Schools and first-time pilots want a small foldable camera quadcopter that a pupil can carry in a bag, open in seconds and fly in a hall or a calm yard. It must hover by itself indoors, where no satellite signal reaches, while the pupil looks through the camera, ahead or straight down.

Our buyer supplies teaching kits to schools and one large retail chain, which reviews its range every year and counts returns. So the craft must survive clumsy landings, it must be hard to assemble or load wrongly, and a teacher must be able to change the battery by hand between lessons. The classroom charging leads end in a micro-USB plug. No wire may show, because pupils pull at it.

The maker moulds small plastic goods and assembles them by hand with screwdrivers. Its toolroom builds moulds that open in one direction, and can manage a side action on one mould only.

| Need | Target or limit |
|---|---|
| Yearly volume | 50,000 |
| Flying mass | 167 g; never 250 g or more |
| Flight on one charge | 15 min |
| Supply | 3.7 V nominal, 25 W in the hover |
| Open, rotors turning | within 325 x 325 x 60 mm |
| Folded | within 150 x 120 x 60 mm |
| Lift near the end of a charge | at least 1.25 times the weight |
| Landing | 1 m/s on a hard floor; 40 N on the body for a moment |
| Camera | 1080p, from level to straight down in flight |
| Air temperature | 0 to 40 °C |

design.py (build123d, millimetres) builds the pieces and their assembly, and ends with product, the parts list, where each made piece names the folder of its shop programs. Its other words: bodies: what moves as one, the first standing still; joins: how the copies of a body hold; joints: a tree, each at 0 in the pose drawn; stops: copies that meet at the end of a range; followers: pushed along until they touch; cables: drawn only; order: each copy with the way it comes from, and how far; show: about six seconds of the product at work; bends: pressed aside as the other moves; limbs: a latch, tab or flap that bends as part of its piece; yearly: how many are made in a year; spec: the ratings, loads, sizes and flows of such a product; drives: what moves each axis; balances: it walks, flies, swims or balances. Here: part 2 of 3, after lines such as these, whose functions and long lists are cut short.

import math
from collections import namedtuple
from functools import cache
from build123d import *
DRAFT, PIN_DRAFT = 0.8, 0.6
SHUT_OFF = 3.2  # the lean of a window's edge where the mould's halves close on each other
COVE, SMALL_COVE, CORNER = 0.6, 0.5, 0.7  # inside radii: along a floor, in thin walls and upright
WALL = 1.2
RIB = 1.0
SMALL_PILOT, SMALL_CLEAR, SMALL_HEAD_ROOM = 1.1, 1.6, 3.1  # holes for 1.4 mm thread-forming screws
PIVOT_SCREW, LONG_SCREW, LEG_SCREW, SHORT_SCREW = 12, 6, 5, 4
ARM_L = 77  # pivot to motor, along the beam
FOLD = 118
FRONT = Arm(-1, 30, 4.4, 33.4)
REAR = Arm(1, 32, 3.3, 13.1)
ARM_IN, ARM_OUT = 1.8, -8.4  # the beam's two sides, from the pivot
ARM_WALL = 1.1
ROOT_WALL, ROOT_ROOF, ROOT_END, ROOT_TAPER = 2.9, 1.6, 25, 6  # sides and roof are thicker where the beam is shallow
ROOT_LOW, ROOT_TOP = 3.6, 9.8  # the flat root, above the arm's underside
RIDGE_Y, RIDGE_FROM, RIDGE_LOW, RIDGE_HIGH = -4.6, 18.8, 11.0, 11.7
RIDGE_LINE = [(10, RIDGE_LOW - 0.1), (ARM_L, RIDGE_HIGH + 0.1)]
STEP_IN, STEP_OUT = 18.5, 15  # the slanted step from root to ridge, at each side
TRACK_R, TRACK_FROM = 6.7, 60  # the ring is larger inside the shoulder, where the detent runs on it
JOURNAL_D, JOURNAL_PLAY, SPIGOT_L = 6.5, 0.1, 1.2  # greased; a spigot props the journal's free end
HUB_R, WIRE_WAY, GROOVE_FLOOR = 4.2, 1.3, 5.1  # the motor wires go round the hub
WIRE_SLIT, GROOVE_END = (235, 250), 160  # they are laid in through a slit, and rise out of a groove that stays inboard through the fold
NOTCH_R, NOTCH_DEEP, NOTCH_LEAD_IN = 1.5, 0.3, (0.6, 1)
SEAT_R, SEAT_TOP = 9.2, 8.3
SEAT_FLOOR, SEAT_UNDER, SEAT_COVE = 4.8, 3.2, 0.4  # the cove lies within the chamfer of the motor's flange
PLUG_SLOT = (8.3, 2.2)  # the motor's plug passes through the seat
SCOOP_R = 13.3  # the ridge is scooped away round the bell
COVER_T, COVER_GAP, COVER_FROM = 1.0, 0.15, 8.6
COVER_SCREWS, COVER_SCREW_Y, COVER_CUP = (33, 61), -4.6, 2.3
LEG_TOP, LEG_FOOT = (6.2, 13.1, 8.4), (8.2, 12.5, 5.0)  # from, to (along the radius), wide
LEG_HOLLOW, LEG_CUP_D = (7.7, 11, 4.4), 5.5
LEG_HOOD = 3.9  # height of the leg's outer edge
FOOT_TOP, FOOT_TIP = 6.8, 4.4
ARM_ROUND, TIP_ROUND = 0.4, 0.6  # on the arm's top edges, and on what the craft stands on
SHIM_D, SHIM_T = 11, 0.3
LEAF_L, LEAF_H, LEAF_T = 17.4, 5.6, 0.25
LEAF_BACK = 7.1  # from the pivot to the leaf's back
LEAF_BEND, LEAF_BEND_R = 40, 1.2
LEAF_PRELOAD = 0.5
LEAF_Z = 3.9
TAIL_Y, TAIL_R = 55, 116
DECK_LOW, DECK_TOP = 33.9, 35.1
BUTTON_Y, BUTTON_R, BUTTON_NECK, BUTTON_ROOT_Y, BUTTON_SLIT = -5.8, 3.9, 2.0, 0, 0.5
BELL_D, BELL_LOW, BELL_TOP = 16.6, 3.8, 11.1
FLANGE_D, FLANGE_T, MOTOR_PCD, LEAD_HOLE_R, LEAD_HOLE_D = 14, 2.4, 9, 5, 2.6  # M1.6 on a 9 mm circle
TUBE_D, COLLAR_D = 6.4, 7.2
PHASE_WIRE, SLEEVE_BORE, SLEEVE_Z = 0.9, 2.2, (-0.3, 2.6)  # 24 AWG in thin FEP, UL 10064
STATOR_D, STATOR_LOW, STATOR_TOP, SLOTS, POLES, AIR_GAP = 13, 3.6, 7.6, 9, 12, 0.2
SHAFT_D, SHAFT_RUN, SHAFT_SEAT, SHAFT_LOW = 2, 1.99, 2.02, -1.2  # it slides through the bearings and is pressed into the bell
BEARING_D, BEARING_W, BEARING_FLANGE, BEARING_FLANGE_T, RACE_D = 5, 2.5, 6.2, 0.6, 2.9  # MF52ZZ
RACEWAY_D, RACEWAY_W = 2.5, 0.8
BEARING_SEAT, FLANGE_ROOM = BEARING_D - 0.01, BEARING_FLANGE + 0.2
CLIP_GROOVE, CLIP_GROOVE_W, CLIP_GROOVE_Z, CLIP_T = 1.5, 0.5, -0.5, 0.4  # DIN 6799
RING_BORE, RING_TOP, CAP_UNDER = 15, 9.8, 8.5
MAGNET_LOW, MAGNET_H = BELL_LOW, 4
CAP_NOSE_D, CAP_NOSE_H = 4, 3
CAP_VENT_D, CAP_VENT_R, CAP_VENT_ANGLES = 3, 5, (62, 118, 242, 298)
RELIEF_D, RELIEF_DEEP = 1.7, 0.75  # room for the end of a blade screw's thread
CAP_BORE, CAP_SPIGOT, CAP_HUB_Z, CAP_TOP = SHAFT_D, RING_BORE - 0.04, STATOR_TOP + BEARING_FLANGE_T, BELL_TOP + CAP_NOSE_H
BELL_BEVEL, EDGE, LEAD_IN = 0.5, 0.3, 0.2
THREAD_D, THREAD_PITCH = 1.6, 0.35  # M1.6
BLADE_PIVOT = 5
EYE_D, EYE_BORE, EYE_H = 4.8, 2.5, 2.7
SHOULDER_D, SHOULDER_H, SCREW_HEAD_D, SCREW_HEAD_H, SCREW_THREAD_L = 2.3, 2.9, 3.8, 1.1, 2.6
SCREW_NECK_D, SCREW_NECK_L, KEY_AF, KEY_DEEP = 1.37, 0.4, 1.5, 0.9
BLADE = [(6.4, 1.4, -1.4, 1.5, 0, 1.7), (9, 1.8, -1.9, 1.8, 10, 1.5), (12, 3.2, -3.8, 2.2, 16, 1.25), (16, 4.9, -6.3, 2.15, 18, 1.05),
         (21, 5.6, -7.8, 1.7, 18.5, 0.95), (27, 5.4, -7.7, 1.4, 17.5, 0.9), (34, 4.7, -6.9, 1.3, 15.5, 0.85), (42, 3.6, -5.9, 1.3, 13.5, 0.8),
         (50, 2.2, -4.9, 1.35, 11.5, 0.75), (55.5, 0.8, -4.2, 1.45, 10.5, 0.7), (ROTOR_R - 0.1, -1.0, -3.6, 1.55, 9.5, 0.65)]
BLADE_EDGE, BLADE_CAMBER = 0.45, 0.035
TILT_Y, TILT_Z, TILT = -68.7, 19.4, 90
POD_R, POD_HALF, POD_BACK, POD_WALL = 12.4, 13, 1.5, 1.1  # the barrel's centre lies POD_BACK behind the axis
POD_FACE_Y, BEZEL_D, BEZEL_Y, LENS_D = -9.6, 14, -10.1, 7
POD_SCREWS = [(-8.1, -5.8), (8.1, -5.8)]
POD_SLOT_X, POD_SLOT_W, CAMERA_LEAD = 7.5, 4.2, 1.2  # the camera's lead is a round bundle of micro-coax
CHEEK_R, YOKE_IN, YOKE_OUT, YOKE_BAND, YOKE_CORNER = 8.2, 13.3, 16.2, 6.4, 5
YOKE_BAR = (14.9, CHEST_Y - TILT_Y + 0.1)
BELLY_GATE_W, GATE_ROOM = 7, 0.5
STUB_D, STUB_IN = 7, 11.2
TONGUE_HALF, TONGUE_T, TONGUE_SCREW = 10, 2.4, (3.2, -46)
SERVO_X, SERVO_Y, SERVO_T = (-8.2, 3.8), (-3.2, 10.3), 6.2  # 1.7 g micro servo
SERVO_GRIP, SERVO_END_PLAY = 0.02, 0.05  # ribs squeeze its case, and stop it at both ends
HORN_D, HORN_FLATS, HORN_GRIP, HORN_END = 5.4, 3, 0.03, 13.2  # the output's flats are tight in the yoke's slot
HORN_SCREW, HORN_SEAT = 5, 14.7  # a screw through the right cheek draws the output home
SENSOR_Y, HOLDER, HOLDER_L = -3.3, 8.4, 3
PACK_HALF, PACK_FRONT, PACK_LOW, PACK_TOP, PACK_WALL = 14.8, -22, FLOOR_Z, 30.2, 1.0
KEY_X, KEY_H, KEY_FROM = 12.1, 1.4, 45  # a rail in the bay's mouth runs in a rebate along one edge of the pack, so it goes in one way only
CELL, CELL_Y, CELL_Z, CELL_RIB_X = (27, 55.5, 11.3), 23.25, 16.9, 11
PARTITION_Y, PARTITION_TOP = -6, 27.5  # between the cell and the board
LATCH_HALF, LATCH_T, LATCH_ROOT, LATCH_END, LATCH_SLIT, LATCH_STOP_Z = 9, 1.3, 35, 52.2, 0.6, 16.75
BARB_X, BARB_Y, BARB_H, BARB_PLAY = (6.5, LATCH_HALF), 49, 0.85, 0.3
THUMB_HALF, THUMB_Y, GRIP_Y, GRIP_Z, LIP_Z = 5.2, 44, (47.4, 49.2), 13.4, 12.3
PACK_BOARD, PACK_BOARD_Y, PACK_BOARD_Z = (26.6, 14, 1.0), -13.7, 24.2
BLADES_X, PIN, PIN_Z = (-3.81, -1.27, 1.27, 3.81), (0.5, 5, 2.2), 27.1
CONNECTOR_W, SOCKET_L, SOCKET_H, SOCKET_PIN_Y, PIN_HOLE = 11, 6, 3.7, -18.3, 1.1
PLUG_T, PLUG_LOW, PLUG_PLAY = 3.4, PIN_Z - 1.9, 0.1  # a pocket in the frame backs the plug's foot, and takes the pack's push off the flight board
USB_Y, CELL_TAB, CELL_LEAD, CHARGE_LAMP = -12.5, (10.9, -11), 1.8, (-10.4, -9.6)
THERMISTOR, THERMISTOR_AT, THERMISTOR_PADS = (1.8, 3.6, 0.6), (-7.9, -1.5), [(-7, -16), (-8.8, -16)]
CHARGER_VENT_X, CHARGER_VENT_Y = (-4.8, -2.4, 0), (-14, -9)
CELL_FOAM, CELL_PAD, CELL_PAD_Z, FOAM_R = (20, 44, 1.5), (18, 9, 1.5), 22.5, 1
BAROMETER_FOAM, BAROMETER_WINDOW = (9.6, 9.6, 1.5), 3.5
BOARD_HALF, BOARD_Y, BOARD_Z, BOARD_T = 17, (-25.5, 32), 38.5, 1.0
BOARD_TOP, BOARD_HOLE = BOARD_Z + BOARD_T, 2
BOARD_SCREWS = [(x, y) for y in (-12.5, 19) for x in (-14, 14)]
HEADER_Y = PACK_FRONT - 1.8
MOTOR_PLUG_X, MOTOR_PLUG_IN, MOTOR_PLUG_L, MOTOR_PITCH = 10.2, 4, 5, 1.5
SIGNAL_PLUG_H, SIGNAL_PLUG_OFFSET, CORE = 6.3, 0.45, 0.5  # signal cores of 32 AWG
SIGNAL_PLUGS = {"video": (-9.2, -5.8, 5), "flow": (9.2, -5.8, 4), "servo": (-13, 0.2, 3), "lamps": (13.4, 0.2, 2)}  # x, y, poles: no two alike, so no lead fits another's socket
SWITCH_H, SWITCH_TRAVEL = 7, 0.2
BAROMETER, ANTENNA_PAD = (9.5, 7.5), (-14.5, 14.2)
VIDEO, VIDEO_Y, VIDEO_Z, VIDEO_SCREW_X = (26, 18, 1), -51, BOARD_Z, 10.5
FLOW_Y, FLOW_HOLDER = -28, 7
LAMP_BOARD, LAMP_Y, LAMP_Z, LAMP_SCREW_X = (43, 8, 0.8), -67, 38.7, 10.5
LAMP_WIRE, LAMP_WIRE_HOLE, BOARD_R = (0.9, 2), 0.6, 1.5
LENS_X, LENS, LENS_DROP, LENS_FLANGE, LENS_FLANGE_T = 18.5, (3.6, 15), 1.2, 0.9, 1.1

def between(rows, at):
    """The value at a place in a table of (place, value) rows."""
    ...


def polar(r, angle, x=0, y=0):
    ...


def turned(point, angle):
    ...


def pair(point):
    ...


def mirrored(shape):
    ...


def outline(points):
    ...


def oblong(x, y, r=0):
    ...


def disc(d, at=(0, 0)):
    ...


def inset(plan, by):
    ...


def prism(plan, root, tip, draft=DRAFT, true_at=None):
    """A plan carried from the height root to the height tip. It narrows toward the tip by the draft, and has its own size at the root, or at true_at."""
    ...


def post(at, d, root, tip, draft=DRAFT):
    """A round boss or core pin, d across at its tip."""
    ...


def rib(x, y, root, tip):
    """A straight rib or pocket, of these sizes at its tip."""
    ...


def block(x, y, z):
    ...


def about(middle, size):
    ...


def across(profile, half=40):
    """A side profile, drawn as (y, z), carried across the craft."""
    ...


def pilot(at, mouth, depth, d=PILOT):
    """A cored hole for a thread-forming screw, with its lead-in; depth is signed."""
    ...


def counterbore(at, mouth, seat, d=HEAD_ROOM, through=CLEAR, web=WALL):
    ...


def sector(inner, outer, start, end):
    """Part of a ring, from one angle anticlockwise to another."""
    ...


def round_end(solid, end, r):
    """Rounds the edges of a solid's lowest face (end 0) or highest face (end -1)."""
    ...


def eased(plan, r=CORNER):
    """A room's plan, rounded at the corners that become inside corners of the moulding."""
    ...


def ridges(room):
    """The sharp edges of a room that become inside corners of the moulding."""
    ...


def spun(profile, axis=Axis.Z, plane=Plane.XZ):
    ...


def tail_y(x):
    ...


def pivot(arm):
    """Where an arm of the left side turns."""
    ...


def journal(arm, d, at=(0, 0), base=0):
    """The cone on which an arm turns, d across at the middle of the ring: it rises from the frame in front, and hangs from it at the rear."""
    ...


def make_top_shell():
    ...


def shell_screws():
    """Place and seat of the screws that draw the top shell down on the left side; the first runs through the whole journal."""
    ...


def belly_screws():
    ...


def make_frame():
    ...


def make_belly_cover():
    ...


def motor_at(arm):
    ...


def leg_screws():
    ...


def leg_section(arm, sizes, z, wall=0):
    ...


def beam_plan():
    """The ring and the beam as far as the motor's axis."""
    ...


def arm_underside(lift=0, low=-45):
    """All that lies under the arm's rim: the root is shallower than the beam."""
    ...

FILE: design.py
def motor_well(arm, wall=0):
    """The motor's seat and the scoop round its bell; with wall, so much larger."""
    floor = SEAT_FLOOR - wall / ARM_WALL * (SEAT_FLOOR - SEAT_UNDER)
    well = spun([(0, floor), (FLANGE_D / 2 + 0.1 + wall, floor), (FLANGE_D / 2 + 0.2 + wall, SEAT_TOP - wall), (SEAT_R + 0.1 + wall / 2, SEAT_TOP - wall),
                 (SCOOP_R + 1.2 + wall / 2, RIDGE_HIGH + 1 - wall), (0, RIDGE_HIGH + 1)])
    return round_end(well, 0, 0 if wall else SEAT_COVE).moved(Location(motor_at(arm)))


def leg_hood(wall=0):
    """The hood over a front leg; with wall, so much smaller."""
    slope = (SEAT_TOP - LEG_HOOD) / (LEG_TOP[1] - SEAT_R)
    brim = SEAT_R - 0.2 - wall / 2
    cone = spun([(0, -4), (0, SEAT_TOP - 0.1 - wall), (brim, SEAT_TOP - 0.1 - wall), (brim + 8, SEAT_TOP - 0.1 - wall - 8 * slope), (brim + 8, -4)])
    hood = prism(leg_section(FRONT, (LEG_TOP[0] - 3, *LEG_TOP[1:]), 0, wall), -1, SEAT_TOP, true_at=0)
    return hood.intersect(cone.moved(Location(motor_at(FRONT)))).solid()


@cache
def arm_form(arm, wall=0):
    """The arm's outer body, reaching below its rim; with wall, so much smaller."""
    motor, side, edge = motor_at(arm), max(wall, ARM_ROUND + 0.1) + 0.15, 0 if wall else ARM_ROUND
    sections = []
    for x, ridge in RIDGE_LINE:
        eaves = ROOT_TOP + 0.1 - wall
        left, peak, right = Vector(x, ARM_IN - side - 0.1, eaves), Vector(x, RIDGE_Y, ridge - wall), Vector(x, ARM_OUT + side + 0.1, eaves)
        sections.append(Wire([Edge.make_three_point_arc(left, (left + peak) / 2 + Vector(0, 0, 0.15), peak),
                              *Wire.make_polygon([peak, right, right - Vector(0, 0, 1), left - Vector(0, 0, 1), left], close=False).edges()]))
    corners = [Vector(STEP_IN + wall, ARM_IN, ROOT_TOP - wall), Vector(STEP_OUT + wall, ARM_OUT, ROOT_TOP - wall), Vector(RIDGE_FROM + wall, RIDGE_Y, RIDGE_LOW - wall)]
    step = Plane(corners[0], z_dir=(corners[2] - corners[0]).cross(corners[1] - corners[0]))
    with BuildPart() as form:
        add(Solid.make_loft(sections, ruled=True))
        split(bisect_by=step, keep=Keep.BOTTOM if step.z_dir.Z > 0 else Keep.TOP)
        add(round_end(prism(inset(beam_plan(), wall), -1, ROOT_TOP - wall, true_at=0), -1, edge))
        add(round_end(prism(disc(2 * (SEAT_R - wall), motor), -1, SEAT_TOP - wall, true_at=0), -1, edge))
        if arm is FRONT:
            add(leg_hood(wall))
        add(motor_well(arm, wall), mode=Mode.SUBTRACT)
    return form.part.solid()


def handed(part, hand):
    return part if hand > 0 else part.mirror(Plane.XZ)


def wire_groove():
    """The groove in the ring's top, and the slit at its start, which is open from the side and from below. The slit's side toward the channel leans."""
    start, end = WIRE_SLIT
    lean = Plane((0, 0, ROOT_TOP), z_dir=(*polar(1, end + 90), -math.tan(math.radians(SHUT_OFF))))
    slit = prism(sector(HUB_R - 0.05, TRACK_R + 1, start, end + 10), ROOT_TOP + 0.5, ROOT_LOW, PIN_DRAFT).split(lean, Keep.BOTTOM)
    return prism(sector(HUB_R, HUB_R + WIRE_WAY, GROOVE_END, start + 2), ROOT_TOP + 0.5, GROOVE_FLOOR, PIN_DRAFT, ROOT_TOP) + slit


def notch_at(angle):
    return polar(TRACK_R - NOTCH_DEEP + NOTCH_R - 0.05, angle)


def notch_lead_in(arm):
    """A cone at the leading end of the open arm's notch pushes the detent leaf back as the arm goes on."""
    wide, high = NOTCH_LEAD_IN
    mouth, way = (ROOT_LOW, 1) if arm is FRONT else (ROOT_TOP, -1)
    return Solid.make_cone(NOTCH_R + wide, NOTCH_R, high, Plane((*notch_at(180 + arm.sweep), mouth), z_dir=(0, 0, way)))


def beam_inside(start, gap=0):
    """The plan between the beam's sides, which are thick along the root and taper to the usual wall beyond it."""
    side = lambda y, way: [(start, y + way * (ROOT_WALL + gap)), (ROOT_END + gap, y + way * (ROOT_WALL + gap)), (ROOT_END + ROOT_TAPER + gap, y + way * (ARM_WALL + gap))]
    return side(ARM_OUT, 1), side(ARM_IN, -1)[::-1]


def beam_room():
    """The hollow in the beam: it follows the gable of the back, is rounded in its three corners, and sinks into the root's channel."""
    sections, lean, eaves = [], math.tan(math.radians(DRAFT)), ROOT_TOP + 0.1 - ARM_WALL
    for x, wall, sunk in ((RIDGE_FROM - 1, ROOT_WALL, 2.2), (RIDGE_FROM + 2, ROOT_WALL, 0), (ROOT_END, ROOT_WALL, 0), (ROOT_END + ROOT_TAPER, ARM_WALL, 0), (ARM_L, ARM_WALL, 0)):
        peak = between(RIDGE_LINE, x) - ARM_WALL
        gable = [(ARM_OUT + ARM_WALL + 0.35, eaves), (RIDGE_Y, peak), (ARM_IN - ARM_WALL - 0.35, eaves + 0.1)]
        outer, inner = ARM_OUT + wall, ARM_IN - wall
        top = [(y, between(gable, y) - sunk) for y in (inner - lean * eaves, RIDGE_Y, outer + lean * eaves)]
        section = outline([(outer - lean, -1), (inner + lean, -1), *top])
        sections.append(Plane.YZ.offset(x) * section.fillet_2d(COVE, section.vertices().sort_by(Axis.Y)[2:]).outer_wire())
    return Solid.make_loft(sections, ruled=True)


def make_arm(arm, hand):
    motor = motor_at(arm)
    home = 180 + arm.sweep  # where the detent leaf's nose meets the ring of the open arm
    with BuildSketch() as channel:  # along the root and round the hub
        add([oblong((0, ROOT_END - 3), (ARM_OUT + ROOT_WALL + 0.01, ARM_IN - ROOT_WALL - 0.01)), sector(HUB_R, HUB_R + WIRE_WAY - 0.01, WIRE_SLIT[1] - 10, 270)])
        add(outline([(0, 0), polar(HUB_R, 300), turned((HUB_R, 6.5), 300)]) + disc(2 * HUB_R), mode=Mode.SUBTRACT)
        fillet([v for v in channel.vertices() if HUB_R < v.X < STEP_OUT], 1)
    with BuildPart() as room:  # the wire channel and what stands in it
        add([beam_room(), *([leg_hood(ARM_WALL)] if arm is FRONT else [])])
        add(motor_well(arm, ARM_WALL), mode=Mode.SUBTRACT)
        add(round_end(prism(disc(2 * (SEAT_R - ARM_WALL), motor), -1, SEAT_UNDER, true_at=0), -1, COVE))
        root = prism(channel.sketch, -1, ROOT_TOP - ROOT_ROOF, PIN_DRAFT, ROOT_LOW)
        add(root.fillet(SMALL_COVE, root.faces().sort_by(Axis.Z)[-1].edges().sort_by(Axis.X)[1:]))  # coved but for its end, which opens into the slit
        add([post((x, COVER_SCREW_Y), 3.2, 13, COVER_CUP + COVER_T) for x in COVER_SCREWS], mode=Mode.SUBTRACT)
        for angle in (60, -75):  # the cover bears on these in a landing
            add(rib((SEAT_R - 2.8, SEAT_R), about(0, RIB), SEAT_FLOOR, COVER_T).moved(Location(motor, angle)), mode=Mode.SUBTRACT)
    with BuildPart() as piece:
        add(arm_form(arm))
        add([arm_underside(), room.part], mode=Mode.SUBTRACT)
        add([journal(arm, JOURNAL_D), post((0, 0), JOURNAL_D, ROOT_LOW - 0.1, ROOT_LOW + 0.3, 45), post((0, 0), JOURNAL_D, ROOT_TOP + 0.1, ROOT_TOP - 0.3, 45)], mode=Mode.SUBTRACT)
        add([post(notch_at(angle), 2 * NOTCH_R, 12, ROOT_LOW - 0.1) for angle in (home, home - FOLD)], mode=Mode.SUBTRACT)
        add([notch_lead_in(arm), wire_groove()], mode=Mode.SUBTRACT)
        add([pilot((x, COVER_SCREW_Y), COVER_CUP + COVER_T, SHORT_SCREW + 1, SMALL_PILOT) for x in COVER_SCREWS], mode=Mode.SUBTRACT)
        with Locations((*motor, SEAT_FLOOR)):  # the motor's shaft end, screws and leads
            Hole(2.4)
            with Locations(BASE_HOLES):
                Hole(THREAD_D / 2 + 0.1)
            with Locations((-LEAD_HOLE_R - 0.2, 0)):
                Hole(LEAD_HOLE_D / 2 + 0.3)
        add(prism(oblong(about(motor[0] - LEAD_HOLE_R, PLUG_SLOT[1]), about(motor[1], PLUG_SLOT[0]), 1), SEAT_UNDER - 0.1, SEAT_FLOOR + SEAT_COVE, 0), mode=Mode.SUBTRACT)
        add(handed(piece.part, hand), mode=Mode.REPLACE)
    return piece.part


def leg(arm):
    """The long front leg or the short rear foot, and the hollow in it."""
    if arm is FRONT:
        outer = [leg_section(arm, LEG_TOP, 0), leg_section(arm, LEG_FOOT, -arm.z)]
        inner = [leg_section(arm, LEG_HOLLOW, COVER_T + 0.1), leg_section(arm, (9, 11.2, 3), -24)]
    else:
        square = lambda size, z, r: oblong(about(0, size), about(0, size), r).moved(Location((*motor_at(arm), z)))
        outer = [square(FOOT_TOP, 0, 1.2), square(FOOT_TIP, -arm.z, 1.2)]
        inner = [square(FOOT_TOP - 2.1, COVER_T + 0.1, 0.5), square(FOOT_TIP - 2.1, WALL - arm.z, 0.5)]
    outer, inner = (Solid.make_loft([section.outer_wire() for section in sections], ruled=True) for sections in (outer, inner))
    return round_end(outer, 0, TIP_ROUND), inner


def make_arm_cover(arm, hand):
    """Closes the wire channel from below, and carries the long leg in front or the short foot at the rear."""
    motor, gap = motor_at(arm), ARM_WALL + COVER_GAP
    with BuildSketch() as plan:
        outer_side, inner_side = beam_inside(COVER_FROM, COVER_GAP)
        add([outline([*outer_side, (ARM_L, ARM_OUT + gap), (ARM_L, ARM_IN - gap), *inner_side]), disc(2 * (SEAT_R - gap), motor)])
        if arm is FRONT:
            add(leg_section(arm, (LEG_TOP[0] - 3, *LEG_TOP[1:]), 0, gap))
    with BuildPart() as cover:
        add(prism(plan.sketch, -1, ROOT_LOW + 2, 0))
        add(arm_underside(COVER_T), mode=Mode.INTERSECT)
        add(arm_underside(), mode=Mode.SUBTRACT)
        add([post((x, COVER_SCREW_Y), SMALL_HEAD_ROOM + 1.8, 0.5, COVER_CUP + COVER_T, 0) for x in COVER_SCREWS])
        add([counterbore((x, COVER_SCREW_Y), 0, COVER_CUP, SMALL_HEAD_ROOM, SMALL_CLEAR, COVER_T) for x in COVER_SCREWS], mode=Mode.SUBTRACT)
        if arm is FRONT:  # the motor's screws hold the long leg too
            add([post(at, LEG_CUP_D, 0.5, SEAT_UNDER) for at in leg_screws()])
            add(prism(leg_section(arm, (LEG_TOP[0] - 3, LEG_HOLLOW[0] + gap - 0.1, LEG_TOP[2]), 0, gap), 0.5, SEAT_UNDER - COVER_T))
            add([counterbore(at, 0, SEAT_UNDER - COVER_T, LEG_CUP_D - 2 * COVER_T, THREAD_D + 0.2, COVER_T) for at in leg_screws()], mode=Mode.SUBTRACT)
        outer, inner = leg(arm)
        add(outer)
        add(inner, mode=Mode.SUBTRACT)
        add(handed(cover.part, hand), mode=Mode.REPLACE)
    return cover.part


def leaf_flank():
    """The length of each straight flank of the leaf's nose, and how far along the leaf the nose begins."""
    r, turn = LEAF_BEND_R + LEAF_T / 2, math.radians(LEAF_BEND)
    rise = LEAF_BACK - LEAF_T - (TRACK_R - NOTCH_DEEP - 0.1 - LEAF_PRELOAD)
    flank = (rise - 2 * r * (1 - math.cos(turn))) / math.sin(turn)
    return flank, 2 * r * math.sin(turn) + flank * math.cos(turn)


def make_detent_leaf():
    """A straight strip whose ends rock in loose slots. Its nose presses into a notch of the arm's ring with 6 N, and holds 45 mN m."""
    flank, start = leaf_flank()
    r = LEAF_BEND_R + LEAF_T / 2
    with BuildPart() as leaf:
        with BuildSketch():
            with BuildLine():
                edge = Line((-LEAF_L / 2, LEAF_T / 2), (-start, LEAF_T / 2))
                edge = JernArc(edge @ 1, edge % 1, r, LEAF_BEND)
                edge = PolarLine(edge @ 1, flank, LEAF_BEND)
                edge = JernArc(edge @ 1, edge % 1, r, -2 * LEAF_BEND)
                edge = PolarLine(edge @ 1, flank, -LEAF_BEND)
                edge = JernArc(edge @ 1, edge % 1, r, LEAF_BEND)
                Line(edge @ 1, (LEAF_L / 2, LEAF_T / 2))
            trace(line_width=LEAF_T)
        extrude(amount=LEAF_H, dir=(0, 0, 1))
    return leaf.part


# ================================================================ Blades: the origin is the pivot, on top of the bell
def blade_points(row, hand):
    """Leading edge, highest camber and trailing edge of a section's middle line."""
    r, lead, trail, z, pitch, _ = row
    rise = (lead - trail) / 2 * math.tan(math.radians(pitch))
    camber = BLADE_CAMBER * (lead - trail) * min(pitch / 10, 1)
    return [Vector(r - BLADE_PIVOT, hand * y, h) for y, h in ((lead, z + rise), ((lead + trail) / 2, z + camber), (trail, z - rise))]


def make_blade(hand):
    """hand 1 turns anticlockwise, seen from above."""
    sections = []
    for row in BLADE:
        lead, middle, trail = blade_points(row, hand)
        edge, thick = Vector(0, 0, max(BLADE_EDGE, 2 * row[5] - 1.9) / 2), Vector(0, 0, row[5] / 2)
        sections.append(Wire([Edge.make_spline([lead + edge, middle + thick, trail + edge], parameters=[0, 1, 2]), Edge.make_line(trail + edge, trail - edge),
                              Edge.make_spline([trail - edge, middle - thick, lead - edge], parameters=[0, 1, 2]), Edge.make_line(lead - edge, lead + edge)]))
    with BuildPart() as blade:
        add(Solid.make_loft(sections))
        Cylinder(EYE_D / 2, EYE_H, align=(Align.CENTER, Align.CENTER, Align.MIN))
        Hole(EYE_BORE / 2)
    return blade.part


def make_blade_screw():
    """Its shoulder seats on the bell and is longer than the blade's eye, so the blade swings freely."""
    thread, neck, shoulder, head, top = THREAD_D / 2, SCREW_NECK_D / 2, SHOULDER_D / 2, SCREW_HEAD_D / 2, SHOULDER_H + SCREW_HEAD_H
    with BuildPart() as screw:
        with BuildSketch(Plane.XZ):
            Polygon((0, -SCREW_THREAD_L), (thread - LEAD_IN, -SCREW_THREAD_L), (thread, LEAD_IN - SCREW_THREAD_L), (thread, -SCREW_NECK_L), (neck, -SCREW_NECK_L), (neck, 0),
                    (shoulder, 0), (shoulder, SHOULDER_H), (head, SHOULDER_H), (head, top - EDGE), (head - EDGE, top), (0, top), align=None)
        revolve(axis=Axis.Z)
        with BuildSketch(Plane.XY.offset(top)):
            RegularPolygon(KEY_AF / 2, 6, major_radius=False)
        extrude(amount=-KEY_DEEP, mode=Mode.SUBTRACT)
    return screw.part


# ================================================================ Camera
@cache
def pod_form(wall=0):
    """The barrel, crowned, with rounded ends and a flat face."""
    r, half = POD_R - wall, POD_HALF - wall
    with BuildPart() as form:
        with BuildSketch(Plane((0, POD_BACK, 0))) as profile:
            with BuildLine():
                ThreePointArc((0.7 - half, r - 1.1), (0, r), (half - 0.7, r - 1.1))
                Polyline((half - 0.7, r - 1.1), (half, 0), (-half, 0), (0.7 - half, r - 1.1))
            make_face()
            fillet(profile.vertices().group_by(Axis.Y)[-1], 3.6 - wall)
        revolve(axis=Axis((0, POD_BACK, 0), (1, 0, 0)))
        add(across(outline([(POD_FACE_Y + wall, 0), (POD_FACE_Y + wall + 0.5, 14), (-14, 14), (-14, -14), (POD_FACE_Y + wall + 0.5, -14)])), mode=Mode.SUBTRACT)
    return form.part.solid()


def about_lens(profile):
    """A profile, drawn as (radius, y), turned about the lens's axis."""
    return spun(profile, Axis.Y, Plane.XY)


def bezel():
    return about_lens([(0, -7), (BEZEL_D / 2 + 0.5, -7), (BEZEL_D / 2 - 0.2, BEZEL_Y + 0.1), (0, BEZEL_Y - 0.3)])

def make_pod_half(side):
    """side 1 is the upper half, -1 the lower. Between them they hold the servo and the camera, and close round the yoke's stubs."""
    far, holder_y = 14 * side, SENSOR_Y - 0.8 - HOLDER_L
    with BuildPart() as room:
        add(pod_form(POD_WALL))
        add([post(at, 3.2 if side > 0 else SMALL_HEAD_ROOM + 1.9, far, -side) for at in POD_SCREWS], mode=Mode.SUBTRACT)
        add(rib(about(0, HOLDER + 3), (-12, holder_y - 0.05), far, -side), mode=Mode.SUBTRACT)
        add([rib(about(x, RIB), (-8, SENSOR_Y - 1.1), far, side * (HOLDER / 2 + 0.05)) for x in (-2.5, 2.5)], mode=Mode.SUBTRACT)
        add([rib(about(x, RIB), (-1.5, 14), far, side * (SERVO_T / 2 - SERVO_GRIP)) for x in (SERVO_X[0] + 2, SERVO_X[1] - 2)], mode=Mode.SUBTRACT)
        add(rib((SERVO_X[0] + 2, SERVO_X[1] - 2), (SERVO_Y[1] + SERVO_END_PLAY, 14), far, side * 0.5), mode=Mode.SUBTRACT)
        add([rib(about(x + way * (SERVO_END_PLAY + RIB / 2), RIB), (4.5, 14), far, side) for x, way in zip(SERVO_X, (-1, 1))], mode=Mode.SUBTRACT)
    with BuildPart() as half:
        add([pod_form(), bezel()])
        split(bisect_by=Plane.XY, keep=Keep.TOP if side > 0 else Keep.BOTTOM)
        add([room.part, Solid.make_cylinder(STUB_D / 2 + 0.1, 40, Plane.YZ.offset(-20))], mode=Mode.SUBTRACT)
        add(about_lens([(0, -6.5), (LENS_D / 2 + 0.05, -6.5), (LENS_D / 2 + 0.05, BEZEL_Y + 0.7), (LENS_D / 2 + 2.5, BEZEL_Y - 0.8), (0, BEZEL_Y - 0.8)]), mode=Mode.SUBTRACT)
        slot = about(POD_SLOT_X, POD_SLOT_W)  # the leads stay still while the pod tilts
        if side > 0:
            add([pilot(at, 0, SHORT_SCREW, SMALL_PILOT) for at in POD_SCREWS], mode=Mode.SUBTRACT)
            add(rib(slot, (8, 16), -1, 4.4), mode=Mode.SUBTRACT)
        else:
            add([counterbore(at, far, -1, SMALL_HEAD_ROOM, SMALL_CLEAR, 1) for at in POD_SCREWS], mode=Mode.SUBTRACT)
            add(prism(oblong(slot, (-1.5, 16), 1.2), 1, far, true_at=-POD_R / 2), mode=Mode.SUBTRACT)
    return half.part


def horn_screw_hole():
    return counterbore((0, 0), -YOKE_OUT, -HORN_SEAT, SMALL_HEAD_ROOM, SMALL_CLEAR, HORN_SEAT - HORN_END).rotate(Axis.Y, 90)


def make_camera_yoke():
    with BuildSketch() as plan:
        add(oblong(about(0, 2 * YOKE_OUT), (-12, YOKE_BAR[1] - 0.1)))
        fillet(plan.vertices().group_by(Axis.Y)[-1], YOKE_CORNER)
        add(oblong(about(0, 2 * YOKE_IN), (-20, YOKE_BAR[0]), YOKE_CORNER - 2.5), mode=Mode.SUBTRACT)
    with BuildSketch() as cheeks:
        Circle(CHEEK_R)
        add(oblong((0, 24), about(0, 2 * YOKE_BAND)))
        fillet([v for v in cheeks.vertices() if 1 < v.X < CHEEK_R], 18)
    flat = prism(cheeks.sketch, 0, YOKE_OUT - 0.9, 0).fuse(prism(cheeks.sketch, YOKE_OUT - 0.9, YOKE_OUT + 0.1, 45))
    with BuildPart() as yoke:
        add([prism(plan.sketch, 0, z, 1) for z in about(0, 2 * CHEEK_R + 1)])
        add(Part() + mirrored(flat.transform_shape(Plane.YZ.reverse_transform)), mode=Mode.INTERSECT)
        add(mirrored(Solid.make_cylinder(STUB_D / 2, YOKE_IN + 0.6 - STUB_IN, Plane.YZ.offset(STUB_IN))))
        add(block((-HORN_END, -STUB_IN + 1), about(0, HORN_FLATS - HORN_GRIP), about(0, STUB_D + 2)), mode=Mode.SUBTRACT)  # the servo's output is pressed into this slot
        add(horn_screw_hole(), mode=Mode.SUBTRACT)
        add(prism(oblong(about(0, 2 * TONGUE_HALF), (YOKE_BAR[0] + 1, TONGUE_SCREW[1] - TILT_Y + 3.2), 1), *about(0, TONGUE_T), 0))
        add([counterbore((x, y - TILT_Y), -TONGUE_T / 2, TONGUE_T / 2 - WALL) for x, y in pair(TONGUE_SCREW)], mode=Mode.SUBTRACT)
        add(rib(about(POD_SLOT_X, POD_SLOT_W), (YOKE_BAR[0] - 1, YOKE_BAR[1] + 1), 8, TONGUE_T / 2), mode=Mode.SUBTRACT)  # way for the leads
        add(rib(about(0, BELLY_GATE_W + 2), (YOKE_BAR[1] - GATE_ROOM, YOKE_BAR[1] + 1), -8, -TONGUE_T / 2 - COVE), mode=Mode.SUBTRACT)  # clears the belly cover's gate
    return yoke.part


def make_servo_case():
    with BuildPart() as case:
        add(block(SERVO_X, SERVO_Y, about(0, SERVO_T)))
        chamfer(case.edges().filter_by(Axis.Z), 0.5)
        with BuildSketch(Plane.YZ.offset(SERVO_X[0])):
            Circle(SERVO_T / 2 - 0.1)
        extrude(amount=-SERVO_X[0] - STUB_IN + 0.2)
        add(Solid.make_cylinder(HORN_FLATS / 2, 4, Plane.YZ.offset(-STUB_IN)), mode=Mode.SUBTRACT)
    return case.part


def make_servo_output():
    with BuildPart() as output:
        with BuildSketch(Plane.YZ.offset(-STUB_IN + 0.15)):
            Circle(HORN_D / 2)
            Rectangle(HORN_FLATS, HORN_D, mode=Mode.INTERSECT)
        extrude(amount=STUB_IN - 0.15 - HORN_END)
        add(Solid.make_cylinder(HORN_FLATS / 2 - 0.03, 3.8, Plane.YZ.offset(-STUB_IN)))
        add(Solid.make_cylinder(SMALL_PILOT / 2, HORN_SCREW - 0.5, Plane.YZ.offset(-HORN_END)), mode=Mode.SUBTRACT)
    return output.part


def make_camera_module():
    with BuildPart() as module:
        add(block((-5.4, 5.4), (SENSOR_Y - 0.8, SENSOR_Y), (-5, 5)))
        add(block(about(0, HOLDER), (SENSOR_Y - 0.8 - HOLDER_L, SENSOR_Y - 0.8), about(0, HOLDER)))
        add(about_lens([(0, -6), (LENS_D / 2, -6), (LENS_D / 2, BEZEL_Y + 0.6), (2.4, BEZEL_Y + 0.6), (1.6, BEZEL_Y + 1.3), (0, BEZEL_Y + 1)]))  # M7 lens
    return module.part


# ================================================================ Motor: z = 0 is the face that it stands on
BASE_HOLES = [polar(MOTOR_PCD / 2, angle) for angle in (0, 120, 240)]
BLADE_HOLES = pair((BLADE_PIVOT, 0))
CAP_VENTS = [polar(CAP_VENT_R, angle) for angle in CAP_VENT_ANGLES]


def ring(outer, inner, low, high):
    return spun([(inner / 2, low), (outer / 2, low), (outer / 2, high), (inner / 2, high)])


def make_motor_base():
    flange, collar, tube, seat = FLANGE_D / 2, COLLAR_D / 2, TUBE_D / 2, BEARING_SEAT / 2
    with BuildPart() as base:
        with BuildSketch(Plane.XZ):
            Polygon((FLANGE_ROOM / 2, 0), (flange - EDGE, 0), (flange, EDGE), (flange, FLANGE_T), (collar, FLANGE_T), (collar, STATOR_LOW), (tube, STATOR_LOW),
                    (tube, STATOR_TOP - LEAD_IN), (tube - LEAD_IN, STATOR_TOP), (seat + LEAD_IN, STATOR_TOP), (seat, STATOR_TOP - LEAD_IN),
                    (seat, BEARING_FLANGE_T + LEAD_IN), (seat + LEAD_IN, BEARING_FLANGE_T), (FLANGE_ROOM / 2, BEARING_FLANGE_T), align=None)
        revolve(axis=Axis.Z)
        with Locations(BASE_HOLES):
            Hole(THREAD_D / 2)
        with Locations((-LEAD_HOLE_R, 0)):
            Hole(LEAD_HOLE_D / 2)
    return base.part


def make_bell_cap():
    bore, spigot, rim, nose = CAP_BORE / 2, CAP_SPIGOT / 2, BELL_D / 2, CAP_NOSE_D / 2
    with BuildPart() as cap:
        with BuildSketch(Plane.XZ):
            Polygon((bore, CAP_HUB_Z + LEAD_IN), (bore + LEAD_IN, CAP_HUB_Z), (RACE_D / 2, CAP_HUB_Z), (RACE_D / 2 + CAP_UNDER - CAP_HUB_Z, CAP_UNDER), (spigot - LEAD_IN, CAP_UNDER),
                    (spigot, CAP_UNDER + LEAD_IN), (spigot, RING_TOP), (rim, RING_TOP), (rim, BELL_TOP - BELL_BEVEL), (rim - BELL_BEVEL, BELL_TOP), (nose, BELL_TOP),
                    (nose, CAP_TOP - EDGE), (nose - EDGE, CAP_TOP), (bore, CAP_TOP), align=None)
        revolve(axis=Axis.Z)
        with Locations([(*at, BELL_TOP) for at in BLADE_HOLES]):
            CounterBoreHole(THREAD_D / 2, RELIEF_D / 2, RELIEF_DEEP)
        with Locations(CAP_VENTS):
            Hole(CAP_VENT_D / 2, 2 * CAP_TOP)
    return cap.part


def make_flux_ring():
    with BuildPart() as flux:
        with BuildSketch(Plane.XY.offset(BELL_LOW)):
            Circle(BELL_D / 2)
            Circle(RING_BORE / 2, mode=Mode.SUBTRACT)
        extrude(amount=RING_TOP - BELL_LOW)
        chamfer(flux.edges().filter_by(GeomType.CIRCLE).group_by(Axis.Z)[-1].sort_by(SortBy.RADIUS)[0], LEAD_IN)
    return flux.part


def make_motor_shaft():
    with BuildPart() as shaft:
        with BuildSketch(Plane.XY.offset(SHAFT_LOW)):
            Circle(SHAFT_RUN / 2)
        extrude(amount=CAP_UNDER - SHAFT_LOW)
        with BuildSketch(Plane.XY.offset(CAP_UNDER)):  # pressed into the bell
            Circle(SHAFT_SEAT / 2)
        extrude(amount=CAP_TOP - CAP_UNDER)
        ends = shaft.edges().filter_by(GeomType.CIRCLE).sort_by(Axis.Z)
        chamfer([ends[0], ends[-1]], LEAD_IN)
        add(ring(2 * SHAFT_D, CLIP_GROOVE, CLIP_GROOVE_Z, CLIP_GROOVE_Z + CLIP_GROOVE_W), mode=Mode.SUBTRACT)
    return shaft.part


def make_shaft_clip():
    with BuildPart() as clip:
        with BuildSketch():
            Circle(2)
            Circle(CLIP_GROOVE / 2, mode=Mode.SUBTRACT)
            Polygon((0, 0.5), (0.5, 0.62), (2.2, 0.9), (2.2, -0.9), (0.5, -0.62), (0, -0.5), align=None, mode=Mode.SUBTRACT)
        extrude(amount=CLIP_T)
    return clip.part


def make_stator_stack():
    with BuildPart() as stack:
        with BuildSketch(Plane.XY.offset(STATOR_LOW)):
            Circle(STATOR_D / 2)
            Circle(STATOR_D / 2 - 0.55, mode=Mode.SUBTRACT)
            with PolarLocations(STATOR_D / 2, SLOTS, 180 / SLOTS):
                Rectangle(2, 1, mode=Mode.SUBTRACT)
            with PolarLocations(4.9, SLOTS):
                Rectangle(2.6, 1.2)
            Circle(3.95)
            Circle(TUBE_D / 2 + 0.015, mode=Mode.SUBTRACT)
        extrude(amount=STATOR_TOP - STATOR_LOW)
        chamfer(stack.edges().filter_by(GeomType.CIRCLE).group_by(SortBy.RADIUS)[0], 0.15)
    return stack.part


def make_stator_winding():
    height = STATOR_TOP - STATOR_LOW
    with BuildPart() as coil:
        with BuildSketch(Plane.YZ.offset(4.05)):
            with Locations((0, STATOR_LOW + height / 2)):
                RectangleRounded(2.6, height + 1.2, 0.8)
                Rectangle(1.2, height, mode=Mode.SUBTRACT)
        extrude(amount=1.7)
    with BuildPart() as winding:
        with PolarLocations(0, SLOTS):
            add(coil.part)
        add(ring(9.4, 7.6, STATOR_LOW - 0.75, STATOR_LOW - 0.2))
    return winding.part


def make_lead_sleeve():
    with BuildPart() as sleeve:
        add(ring(LEAD_HOLE_D - 0.04, SLEEVE_BORE, *SLEEVE_Z))
    return sleeve.part


def make_magnet_ring():
    with BuildPart() as magnets:
        add(ring(RING_BORE - 0.04, STATOR_D + 2 * AIR_GAP, MAGNET_LOW, MAGNET_LOW + MAGNET_H))
        with PolarLocations(STATOR_D / 2, POLES):
            Box(RING_BORE - STATOR_D - 0.6, 0.5, 30, mode=Mode.SUBTRACT)
    return magnets.part


def make_bearing_outer():
    """The flange is at z = 0."""
    with BuildPart() as outer:
        add([ring(BEARING_D, RACE_D + 0.06, 0.15, BEARING_W - 0.15), ring(BEARING_D, 4.3, 0, BEARING_W), ring(BEARING_FLANGE, 4.3, 0, BEARING_FLANGE_T)])
        add(ring(4.3, RACEWAY_D + 0.06, *about(BEARING_W / 2, RACEWAY_W - 0.06)))
    return outer.part


def make_bearing_inner():
    with BuildPart() as inner:
        add(ring(RACE_D, SHAFT_D, 0, BEARING_W))
        add(ring(BEARING_D, RACEWAY_D, *about(BEARING_W / 2, RACEWAY_W)), mode=Mode.SUBTRACT)
    return inner.part


# ================================================================ Battery
def pack_plan(by=0, r=1.6):
    corner = (PACK_HALF, tail_y(PACK_HALF) - 0.1)
    with BuildSketch() as plan:
        with BuildLine():
            Polyline(corner, (PACK_HALF, PACK_FRONT), (-PACK_HALF, PACK_FRONT), pair(corner)[1])
            ThreePointArc(corner, (0, TAIL_Y - 0.1), pair(corner)[1])
        make_face()
    return eased(inset(plan.sketch, by), r)


def charger_vents(low, high):
    return [prism(oblong(about(x, 1.2), CHARGER_VENT_Y, 0.5), low - 0.5, high + 0.1, 0) for x in CHARGER_VENT_X]


def key_rebate():
    return round_end(block((KEY_X - BARB_PLAY, 20), (-30, 60), (PACK_LOW - 0.1, PACK_LOW + KEY_H + BARB_PLAY)), -1, SMALL_COVE)


def pack_notches():
    """For the battery's socket and the micro-USB socket."""
    top, wall = PACK_BOARD_Z + PACK_BOARD[2], (PACK_WALL + 1, -1)
    front, side = oblong(about(0, CONNECTOR_W + 0.2), [PACK_FRONT + d for d in wall]), oblong([PACK_HALF - d for d in wall], about(USB_Y, 8.6))
    return [prism(plan, PACK_TOP, z, SHUT_OFF, z) for plan, z in ((front, top), (side, top - 0.4))]


def make_battery_case():
    """The latch is a tongue of the floor. About 5 N lifts its barbs out of the belly cover, and it then meets a wall of the lid, short of the cell."""
    rim, floor = PACK_TOP - PACK_WALL, PACK_LOW + PACK_WALL
    with BuildPart() as room:
        add(prism(pack_plan(PACK_WALL, PACK_WALL), rim + 1, floor, true_at=rim))
        add([rib(x, (PACK_FRONT, TAIL_Y), PACK_LOW, CELL_Z) for x in (about(-CELL_RIB_X, RIB), (CELL_RIB_X - RIB / 2, 16))], mode=Mode.SUBTRACT)  # the cell lies on these, clear of the latch
        add(rib((-16, 16), about(PARTITION_Y, RIB), PACK_LOW, PARTITION_TOP), mode=Mode.SUBTRACT)
        fillet([edge for edge in ridges(room.part) if edge.center().Z < PARTITION_TOP - 1], SMALL_COVE)
        add(rib(about(0, 2 * LATCH_HALF + LATCH_SLIT), (LATCH_ROOT - 4, LATCH_END + LATCH_SLIT / 2), PACK_LOW, PACK_LOW + LATCH_T), mode=Mode.SUBTRACT)
        for y in about(PACK_BOARD_Y, PACK_BOARD[1] - 1.6):  # ledges for the board
            add(mirrored(rib((PACK_BOARD[0] / 2 - 1.3, 16), about(y, RIB), PACK_LOW, PACK_BOARD_Z)), mode=Mode.SUBTRACT)
        add(mirrored(rib(about(CELL_TAB[0], CELL_LEAD + 0.4), about(PARTITION_Y, RIB + 0.3), rim, PACK_BOARD_Z - CELL_LEAD - 0.4)))  # the cell's leads cross the partition
    with BuildSketch() as slit:
        add(oblong(about(0, 2 * (LATCH_HALF + LATCH_SLIT)), (LATCH_ROOT, LATCH_END + LATCH_SLIT)))
        add(oblong(about(0, 2 * LATCH_HALF), (LATCH_ROOT - 1, LATCH_END)), mode=Mode.SUBTRACT)
    barb = across(outline([(BARB_Y - 3, PACK_LOW), (BARB_Y - 0.8, PACK_LOW - BARB_H), (BARB_Y, PACK_LOW - BARB_H), (BARB_Y, PACK_LOW)]), (BARB_X[1] - BARB_X[0]) / 2)
    with BuildPart() as case:
        add(prism(pack_plan(), rim, PACK_LOW))
        add([room.part, key_rebate(), prism(slit.sketch, PACK_LOW - 1, PACK_LOW + LATCH_T + 0.1, 0), *charger_vents(PACK_LOW, floor)], mode=Mode.SUBTRACT)
        with Locations(pair((sum(BARB_X) / 2, 0))):
            add(barb)
        ribs = [*((y, GRIP_Z) for y in GRIP_Y), (LATCH_END - RIB / 2, LIP_Z)]  # the thumb presses on two ribs, and draws the pack out by the lip behind them
        add([block(about(0, 2 * (THUMB_HALF - 0.5)), about(y, RIB), (z, PACK_LOW)) for y, z in ribs])
        add(pack_notches(), mode=Mode.SUBTRACT)
    return case.part


def make_battery_lid():
    rim, behind_cell = PACK_TOP - PACK_WALL, CELL_Y + CELL[1] / 2 + 0.3
    with BuildPart() as lid:
        add(prism(pack_plan(), rim, PACK_TOP, 8))
        add([rib(about(x, RIB), (0, 50), rim, rim - 1) for x in about(0, 2 * (PACK_HALF - PACK_WALL - 0.1) - RIB)])
        add(rib(about(0, 2 * LATCH_HALF), (behind_cell, behind_cell + RIB), rim, LATCH_STOP_Z))  # stops the latch and the cell
        add([rib(about(x, RIB), (behind_cell + RIB / 2, tail_y(x) - 1.5), rim, LATCH_STOP_Z) for x in about(0, LATCH_HALF)])
        x, (front, back) = PACK_BOARD[0] / 2 - 0.8, about(PACK_BOARD_Y, PACK_BOARD[1] - 1.8)
        add([post(at, 1.4, rim, PACK_BOARD_Z + PACK_BOARD[2]) for at in (*pair((x, front)), (-x, back))])  # hold the board down
        add(rib(about(0, CONNECTOR_W - 1), about(PACK_FRONT + SOCKET_L + 0.7, WALL), rim, PIN_Z + 0.3))  # takes the plug's push
        add([post(CHARGE_LAMP, 2, PACK_TOP + 1, rim - 0.5, 0), *charger_vents(rim, PACK_TOP)], mode=Mode.SUBTRACT)
    return lid.part


def make_cell():
    with BuildPart() as cell:
        Box(*CELL, align=(Align.CENTER, Align.CENTER, Align.MIN))
        fillet(cell.edges().filter_by(Axis.Y), 2)
        chamfer(cell.faces().sort_by(Axis.Y)[-1].edges() + cell.faces().sort_by(Axis.Y)[0].edges(), 0.8)
    return cell.part


def make_thermistor():
    with BuildPart() as thermistor:
        Box(*THERMISTOR, align=(Align.CENTER, Align.CENTER, Align.MIN))
        fillet(thermistor.edges().filter_by(Axis.Z), 0.6)
    return thermistor.part


def make_foam(width, length, thickness, window=0):
    with BuildPart() as foam:
        with BuildSketch():
            RectangleRounded(width, length, FOAM_R)
            if window:
                Circle(window / 2, mode=Mode.SUBTRACT)
        extrude(amount=thickness)
    return foam.part


def make_battery_board():
    with BuildPart() as board:
        with BuildSketch():
            RectangleRounded(*PACK_BOARD[:2], BOARD_R / 2)
            with Locations([(x, SOCKET_PIN_Y - PACK_BOARD_Y) for x in BLADES_X]):
                Circle(PIN_HOLE / 2, mode=Mode.SUBTRACT)
        extrude(amount=PACK_BOARD[2])
    return board.part


def plug_blades(grow=0):
    return [block(about(x, PIN[0] + grow), (PACK_FRONT - 0.3, PACK_FRONT + PIN[1] + 2 * grow), about(PIN_Z, PIN[2] + 2 * grow)) for x in BLADES_X]


def make_battery_socket():
    top = PACK_BOARD_Z + PACK_BOARD[2]
    with BuildPart() as socket:
        add(block(about(0, CONNECTOR_W), (PACK_FRONT, PACK_FRONT + SOCKET_L), (top, top + SOCKET_H)))
        add(plug_blades(0.04), mode=Mode.SUBTRACT)
        add([post((x, SOCKET_PIN_Y), PIN_HOLE - 0.1, top, PACK_BOARD_Z - 0.8, 0) for x in BLADES_X])
    return socket.part


def make_battery_plug():
    """Two blades for each pole reach into the bay."""
    with BuildPart() as plug:
        add(block(about(0, CONNECTOR_W), about(HEADER_Y, PLUG_T), (PLUG_LOW, BOARD_Z)))
        add(plug_blades())
        add([post((x, HEADER_Y), PIN_HOLE - 0.1, BOARD_Z, BOARD_TOP + 0.8, 0) for x in BLADES_X])
    return plug.part


# ================================================================ Electronics
def make_flight_board():
    with BuildPart() as board:
        with BuildSketch():
            add(oblong(about(0, 2 * BOARD_HALF), BOARD_Y, BOARD_R))
            with Locations(BOARD_SCREWS):
                Circle(BOARD_HOLE / 2, mode=Mode.SUBTRACT)
            with Locations([(x, HEADER_Y) for x in BLADES_X]):
                Circle(PIN_HOLE / 2, mode=Mode.SUBTRACT)
        extrude(amount=BOARD_T)
    return board.part


def make_lamp_board():
    with BuildPart() as board:
        with BuildSketch():
            RectangleRounded(*LAMP_BOARD[:2], BOARD_R)
            with Locations(pair(LAMP_WIRE)):
                Circle(LAMP_WIRE_HOLE / 2, mode=Mode.SUBTRACT)
            with Locations(pair((LAMP_SCREW_X, 0))):
                Circle(BOARD_HOLE / 2, mode=Mode.SUBTRACT)
        extrude(amount=LAMP_BOARD[2])
    return board.part


def make_lamp_lens():
    """z = 0 is the top of the floor that it sits in."""
    with BuildPart() as lens:
        with BuildSketch():
            SlotOverall(LENS[1] + 2 * LENS_FLANGE, LENS[0] + 2 * LENS_FLANGE, 90)
        extrude(amount=LENS_FLANGE_T)
        with BuildSketch():
            SlotOverall(LENS[1], LENS[0], 90)
        extrude(amount=DECK_LOW - DECK_TOP - LENS_DROP)
        fillet(lens.faces().sort_by(Axis.Z)[0].edges(), 0.8)
        add(prism(oblong(about(0, LENS[0] - 2.1), about(0, LENS[1] - 2.1), 0.7), LENS_FLANGE_T + 0.1, -LENS_DROP, 1, true_at=0), mode=Mode.SUBTRACT)
    return lens.part


def make_motor_socket():
    """Molex Pico-Lock, 3 poles at 1.5 mm; it opens toward -y."""
    with BuildPart() as socket:
        add(block(about(0, 8.25), (-3.3, 2.8), (0, 2)))
        add(block((-3.2, 3.2), (-4, 1.2), (0.3, 1.75)) - block((2.6, 4), (-4, 2), (1.3, 2)), mode=Mode.SUBTRACT)  # keyed at one corner
    return socket.part


def make_motor_plug():
    with BuildPart() as plug:
        add(block((-3.22, 3.22), (-3.3, 1.2), (0.3, 1.75)) - block((2.6, 4), (-4, 2), (1.3, 2)))
        add(block((-3.7, 3.7), (-MOTOR_PLUG_L, -3.3), (0.15, 1.9)))
    return plug.part


def make_signal_connector(name):
    poles = SIGNAL_PLUGS[name][2]
    with BuildPart() as connector:
        Box(poles + 2, 2.9, 4.25, align=(Align.CENTER, Align.CENTER, Align.MIN))
        Box(poles + 1, 2, SIGNAL_PLUG_H, align=(Align.CENTER, Align.CENTER, Align.MIN))
    return connector.part


def make_switch_body():
    with BuildPart() as body:
        Box(4.5, 4.5, 3.3, align=(Align.CENTER, Align.CENTER, Align.MIN))
        add([post((0, 0), 3.3, 1.7 - SWITCH_TRAVEL, 2.7, 0), post((0, 0), 2.5, 2, 4, 0)], mode=Mode.SUBTRACT)
        with GridLocations(6, 3, 2, 2):
            Box(1.6, 0.7, 0.3, align=(Align.CENTER, Align.CENTER, Align.MIN))
    return body.part


def make_switch_stem():
    with BuildPart() as stem:
        add([post((0, 0), 3.2, 1.7, 2.7, 0), post((0, 0), 2.4, 2, SWITCH_H, 0)])
    return stem.part


def make_video_module():
    with BuildPart() as module:
        with BuildSketch():
            RectangleRounded(*VIDEO[:2], 1)
            with Locations(pair((VIDEO_SCREW_X, 0))):
                Circle(BOARD_HOLE / 2, mode=Mode.SUBTRACT)
        extrude(amount=VIDEO[2])
        add([block((-7.5, 7.5), (-7.5, 4), (VIDEO[2], 3)), block((1.5, 9.5), (5.5, 8.8), (VIDEO[2], 2.4)), block((-9.5, -4), (5.5, 8.8), (VIDEO[2], 3))])  # shield can and sockets
    return module.part


def make_flow_camera():
    """z = 0 is the face of its lens holder."""
    with BuildPart() as camera:
        add([block(about(0, FLOW_HOLDER), about(0, FLOW_HOLDER), (0, 3.2)), block((-5.5, 5.5), (-5.5, 5.5), (3.2, 4)), block((-2.5, 2.5), (-5, -2.5), (4, 5.2))])
        add(spun([(0, -0.6), (1.2, -0.5), (1.6, -0.9), (2.3, -0.9), (2.3, 0), (0, 0)]))
    return camera.part


def make_shim():
    with BuildPart() as shim:
        add(ring(SHIM_D, JOURNAL_D, 0, SHIM_T))
    return shim.part


def make_screw(d, length, head_d, head_h, point):
    """A cross-recessed pan head; point is the length of a thread-forming screw's tip."""
    with BuildPart() as screw:
        add(spun([(0, -length), (0.15 if point > 0.5 else d / 2 - point, -length), (d / 2, point - length), (d / 2, 0), (head_d / 2, 0), (head_d / 2, 0.55 * head_h), (0.34 * head_d, head_h), (0, head_h)]))
        with Locations((0, 0, head_h)):
            for angle in (0, 90):
                Box(0.55 * head_d, 0.35, 1.2 * head_h, rotation=(0, 0, angle), mode=Mode.SUBTRACT)
    return screw.part


# ================================================================ Where things stand
# side: 1 is the craft's left; spin: 1 is anticlockwise from above; angle: of the first blade, from +x
Corner = namedtuple("Corner", "name arm side spin angle")
CORNERS = [Corner("front left", FRONT, 1, -1, 20), Corner("front right", FRONT, -1, 1, 92), Corner("rear left", REAR, 1, 1, 55), Corner("rear right", REAR, -1, -1, 168)]
FLIP = Location((0, 0, 0), (180, 0, 0))
CAMERA = Location((0, TILT_Y, TILT_Z))


def hand_of(corner):
    return -corner.side * corner.arm.way


def heading(corner):
    return corner.arm.way * corner.arm.sweep if corner.side > 0 else 180 - corner.arm.way * corner.arm.sweep


def arm_place(corner):
    x, y = pivot(corner.arm)
    return Location((corner.side * x, y, corner.arm.z), (0, 0, heading(corner)))


def on_arm(corner, x, y, z):
    return arm_place(corner) * Location((x, hand_of(corner) * y, z))


def motor_place(corner):
    return on_arm(corner, *motor_at(corner.arm), SEAT_FLOOR)


def rotor_place(corner):
    return Location(motor_place(corner).position, (0, 0, corner.angle))


def blade_places(corner):
    return [rotor_place(corner) * Location((*polar(BLADE_PIVOT, angle), BELL_TOP), (0, 0, angle)) for angle in (0, 180)]


def bearing_places(corner):
    return [motor_place(corner), motor_place(corner) * Location((0, 0, STATOR_TOP + BEARING_FLANGE_T)) * FLIP]


def leaf_place(corner):
    x, y = pivot(corner.arm)
    return Location((corner.side * (x - LEAF_BACK), y, corner.arm.z + LEAF_Z), (0, 0, -90 * corner.side))


def motor_plug_place(corner):
    y = BOARD_Y[0] + MOTOR_PLUG_IN if corner.arm is FRONT else BOARD_Y[1] - MOTOR_PLUG_IN
    return Location((corner.side * MOTOR_PLUG_X, y, BOARD_TOP), (0, 0, 0 if corner.arm is FRONT else 180))


def from_below(at, z):
    return [Location((*point, z)) * FLIP for point in pair(at)]


def signal_place(name):
    x, y, _ = SIGNAL_PLUGS[name]
    return Location((x, y - SIGNAL_PLUG_OFFSET, BOARD_TOP))


if __name__ == "__main__":
    FRONT_LEFT, FRONT_RIGHT, REAR_LEFT, REAR_RIGHT = CORNERS
    blade = {hand: make_blade(hand) for hand in (1, -1)}
    base, cap, flux, shaft, clip, sleeve = make_motor_base(), make_bell_cap(), make_flux_ring(), make_motor_shaft(), make_shaft_clip(), make_lead_sleeve()
    stack, winding, magnets, outer, inner = make_stator_stack(), make_stator_winding(), make_magnet_ring(), make_bearing_outer(), make_bearing_inner()
    leaf, shim, blade_screw, lens, socket, plug = make_detent_leaf(), make_shim(), make_blade_screw(), make_lamp_lens(), make_motor_socket(), make_motor_plug()
    pivot_screw, long_screw = (make_screw(1.7, length, 3.2, 1.4, 1.36) for length in (PIVOT_SCREW, LONG_SCREW))
    horn_screw, small_screw = (make_screw(1.4, length, 2.7, 1.16, 1.12) for length in (HORN_SCREW, SHORT_SCREW))
    motor_screw, leg_screw = (make_screw(THREAD_D, length, 3.2, 1.3, 0.2) for length in (SHORT_SCREW, LEG_SCREW))
    body_screws = [place for at, seat in (*shell_screws()[1:], *belly_screws(), (TONGUE_SCREW, TILT_Z + TONGUE_T / 2 - WALL)) for place in from_below(at, seat)]
    board_screws = [Location(point) for point in (*((*at, BOARD_TOP) for at in BOARD_SCREWS), *pair((VIDEO_SCREW_X, VIDEO_Y, VIDEO_Z + VIDEO[2])), *pair((LAMP_SCREW_X, LAMP_Y, LAMP_Z + LAMP_BOARD[2])))]
    assembly = Compound(children=[
        Location() * make_frame(),  # Frame
        Location() * make_top_shell(),  # Top shell
        Location() * make_belly_cover(),  # Belly cover
        arm_place(FRONT_LEFT) * make_arm(FRONT, 1),  # Front left arm
        arm_place(FRONT_RIGHT) * make_arm(FRONT, -1),  # Front right arm
        arm_place(REAR_LEFT) * make_arm(REAR, -1),  # Rear left arm
        arm_place(REAR_RIGHT) * make_arm(REAR, 1),  # Rear right arm
        arm_place(FRONT_LEFT) * make_arm_cover(FRONT, 1),  # Front left arm cover
        arm_place(FRONT_RIGHT) * make_arm_cover(FRONT, -1),  # Front right arm cover
        arm_place(REAR_LEFT) * make_arm_cover(REAR, -1),  # Rear left arm cover
        arm_place(REAR_RIGHT) * make_arm_cover(REAR, 1),  # Rear right arm cover
        *[leaf_place(c) * leaf for c in CORNERS],  # Detent leaf
        *[on_arm(c, 0, 0, ROOT_LOW - SHIM_T) * shim for c in CORNERS],  # Pivot shim
        *[motor_place(c) * base for c in CORNERS],  # Motor base
        *[motor_place(c) * stack for c in CORNERS],  # Stator stack
        *[motor_place(c) * winding for c in CORNERS],  # Stator winding
        *[motor_place(c) * Location((-LEAD_HOLE_R, 0, 0)) * sleeve for c in CORNERS],  # Lead sleeve
        *[place * outer for c in CORNERS for place in bearing_places(c)],  # Bearing outer ring
        *[place * inner for c in CORNERS for place in bearing_places(c)],  # Bearing inner ring
        *[rotor_place(c) * cap for c in CORNERS],  # Bell cap
        *[rotor_place(c) * flux for c in CORNERS],  # Flux ring
        *[rotor_place(c) * magnets for c in CORNERS],  # Magnet ring
        *[rotor_place(c) * shaft for c in CORNERS],  # Motor shaft
        *[motor_place(c) * Location((0, 0, -CLIP_T)) * clip for c in CORNERS],  # Shaft clip
        *[place * blade[-1] for c in CORNERS if c.spin < 0 for place in blade_places(c)],  # Clockwise blade
        *[place * blade[1] for c in CORNERS if c.spin > 0 for place in blade_places(c)],  # Anticlockwise blade
        *[place * blade_screw for c in CORNERS for place in blade_places(c)],  # Blade screw
        CAMERA * make_camera_yoke(),  # Camera yoke
        CAMERA * make_pod_half(1),  # Upper pod half
        CAMERA * make_pod_half(-1),  # Lower pod half
        CAMERA * make_servo_case(),  # Servo case
        CAMERA * make_servo_output(),  # Servo output
        CAMERA * make_camera_module(),  # Camera module
        Location() * make_battery_case(),  # Battery case
        Location() * make_battery_lid(),  # Battery lid
        Location((0, CELL_Y, CELL_Z)) * make_cell(),  # Battery cell
        Location((*THERMISTOR_AT, CELL_Z + CELL[2])) * make_thermistor(),  # Cell thermistor
        Location((0, CELL_Y, PACK_TOP - PACK_WALL - CELL_FOAM[2])) * make_foam(*CELL_FOAM),  # Cell foam
        Location((0, PARTITION_Y + RIB / 2, CELL_PAD_Z), (-90, 0, 0)) * make_foam(*CELL_PAD),  # Cell pad
        Location((0, PACK_BOARD_Y, PACK_BOARD_Z)) * make_battery_board(),  # Battery board
        Location() * make_battery_socket(),  # Battery socket
        Location() * make_battery_plug(),  # Battery plug
        Location((0, 0, BOARD_Z)) * make_flight_board(),  # Flight board

        Location((*BAROMETER, BOARD_TOP)) * make_foam(*BAROMETER_FOAM, BAROMETER_WINDOW),  # Barometer ring
        Location((*BAROMETER, BOARD_TOP + BAROMETER_FOAM[2])) * make_foam(*BAROMETER_FOAM),  # Barometer foam
        Location((0, BUTTON_Y, BOARD_TOP)) * make_switch_body(),  # Switch body
        Location((0, BUTTON_Y, BOARD_TOP)) * make_switch_stem(),  # Switch stem
        *[motor_plug_place(c) * socket for c in CORNERS],  # Motor socket
        *[motor_plug_place(c) * plug for c in CORNERS],  # Motor plug
        signal_place("video") * make_signal_connector("video"),  # Video connector
        signal_place("flow") * make_signal_connector("flow"),  # Flow connector
        signal_place("servo") * make_signal_connector("servo"),  # Servo connector
        signal_place("lamps") * make_signal_connector("lamps"),  # Lamp connector
        Location((0, VIDEO_Y, VIDEO_Z)) * make_video_module(),  # Video module
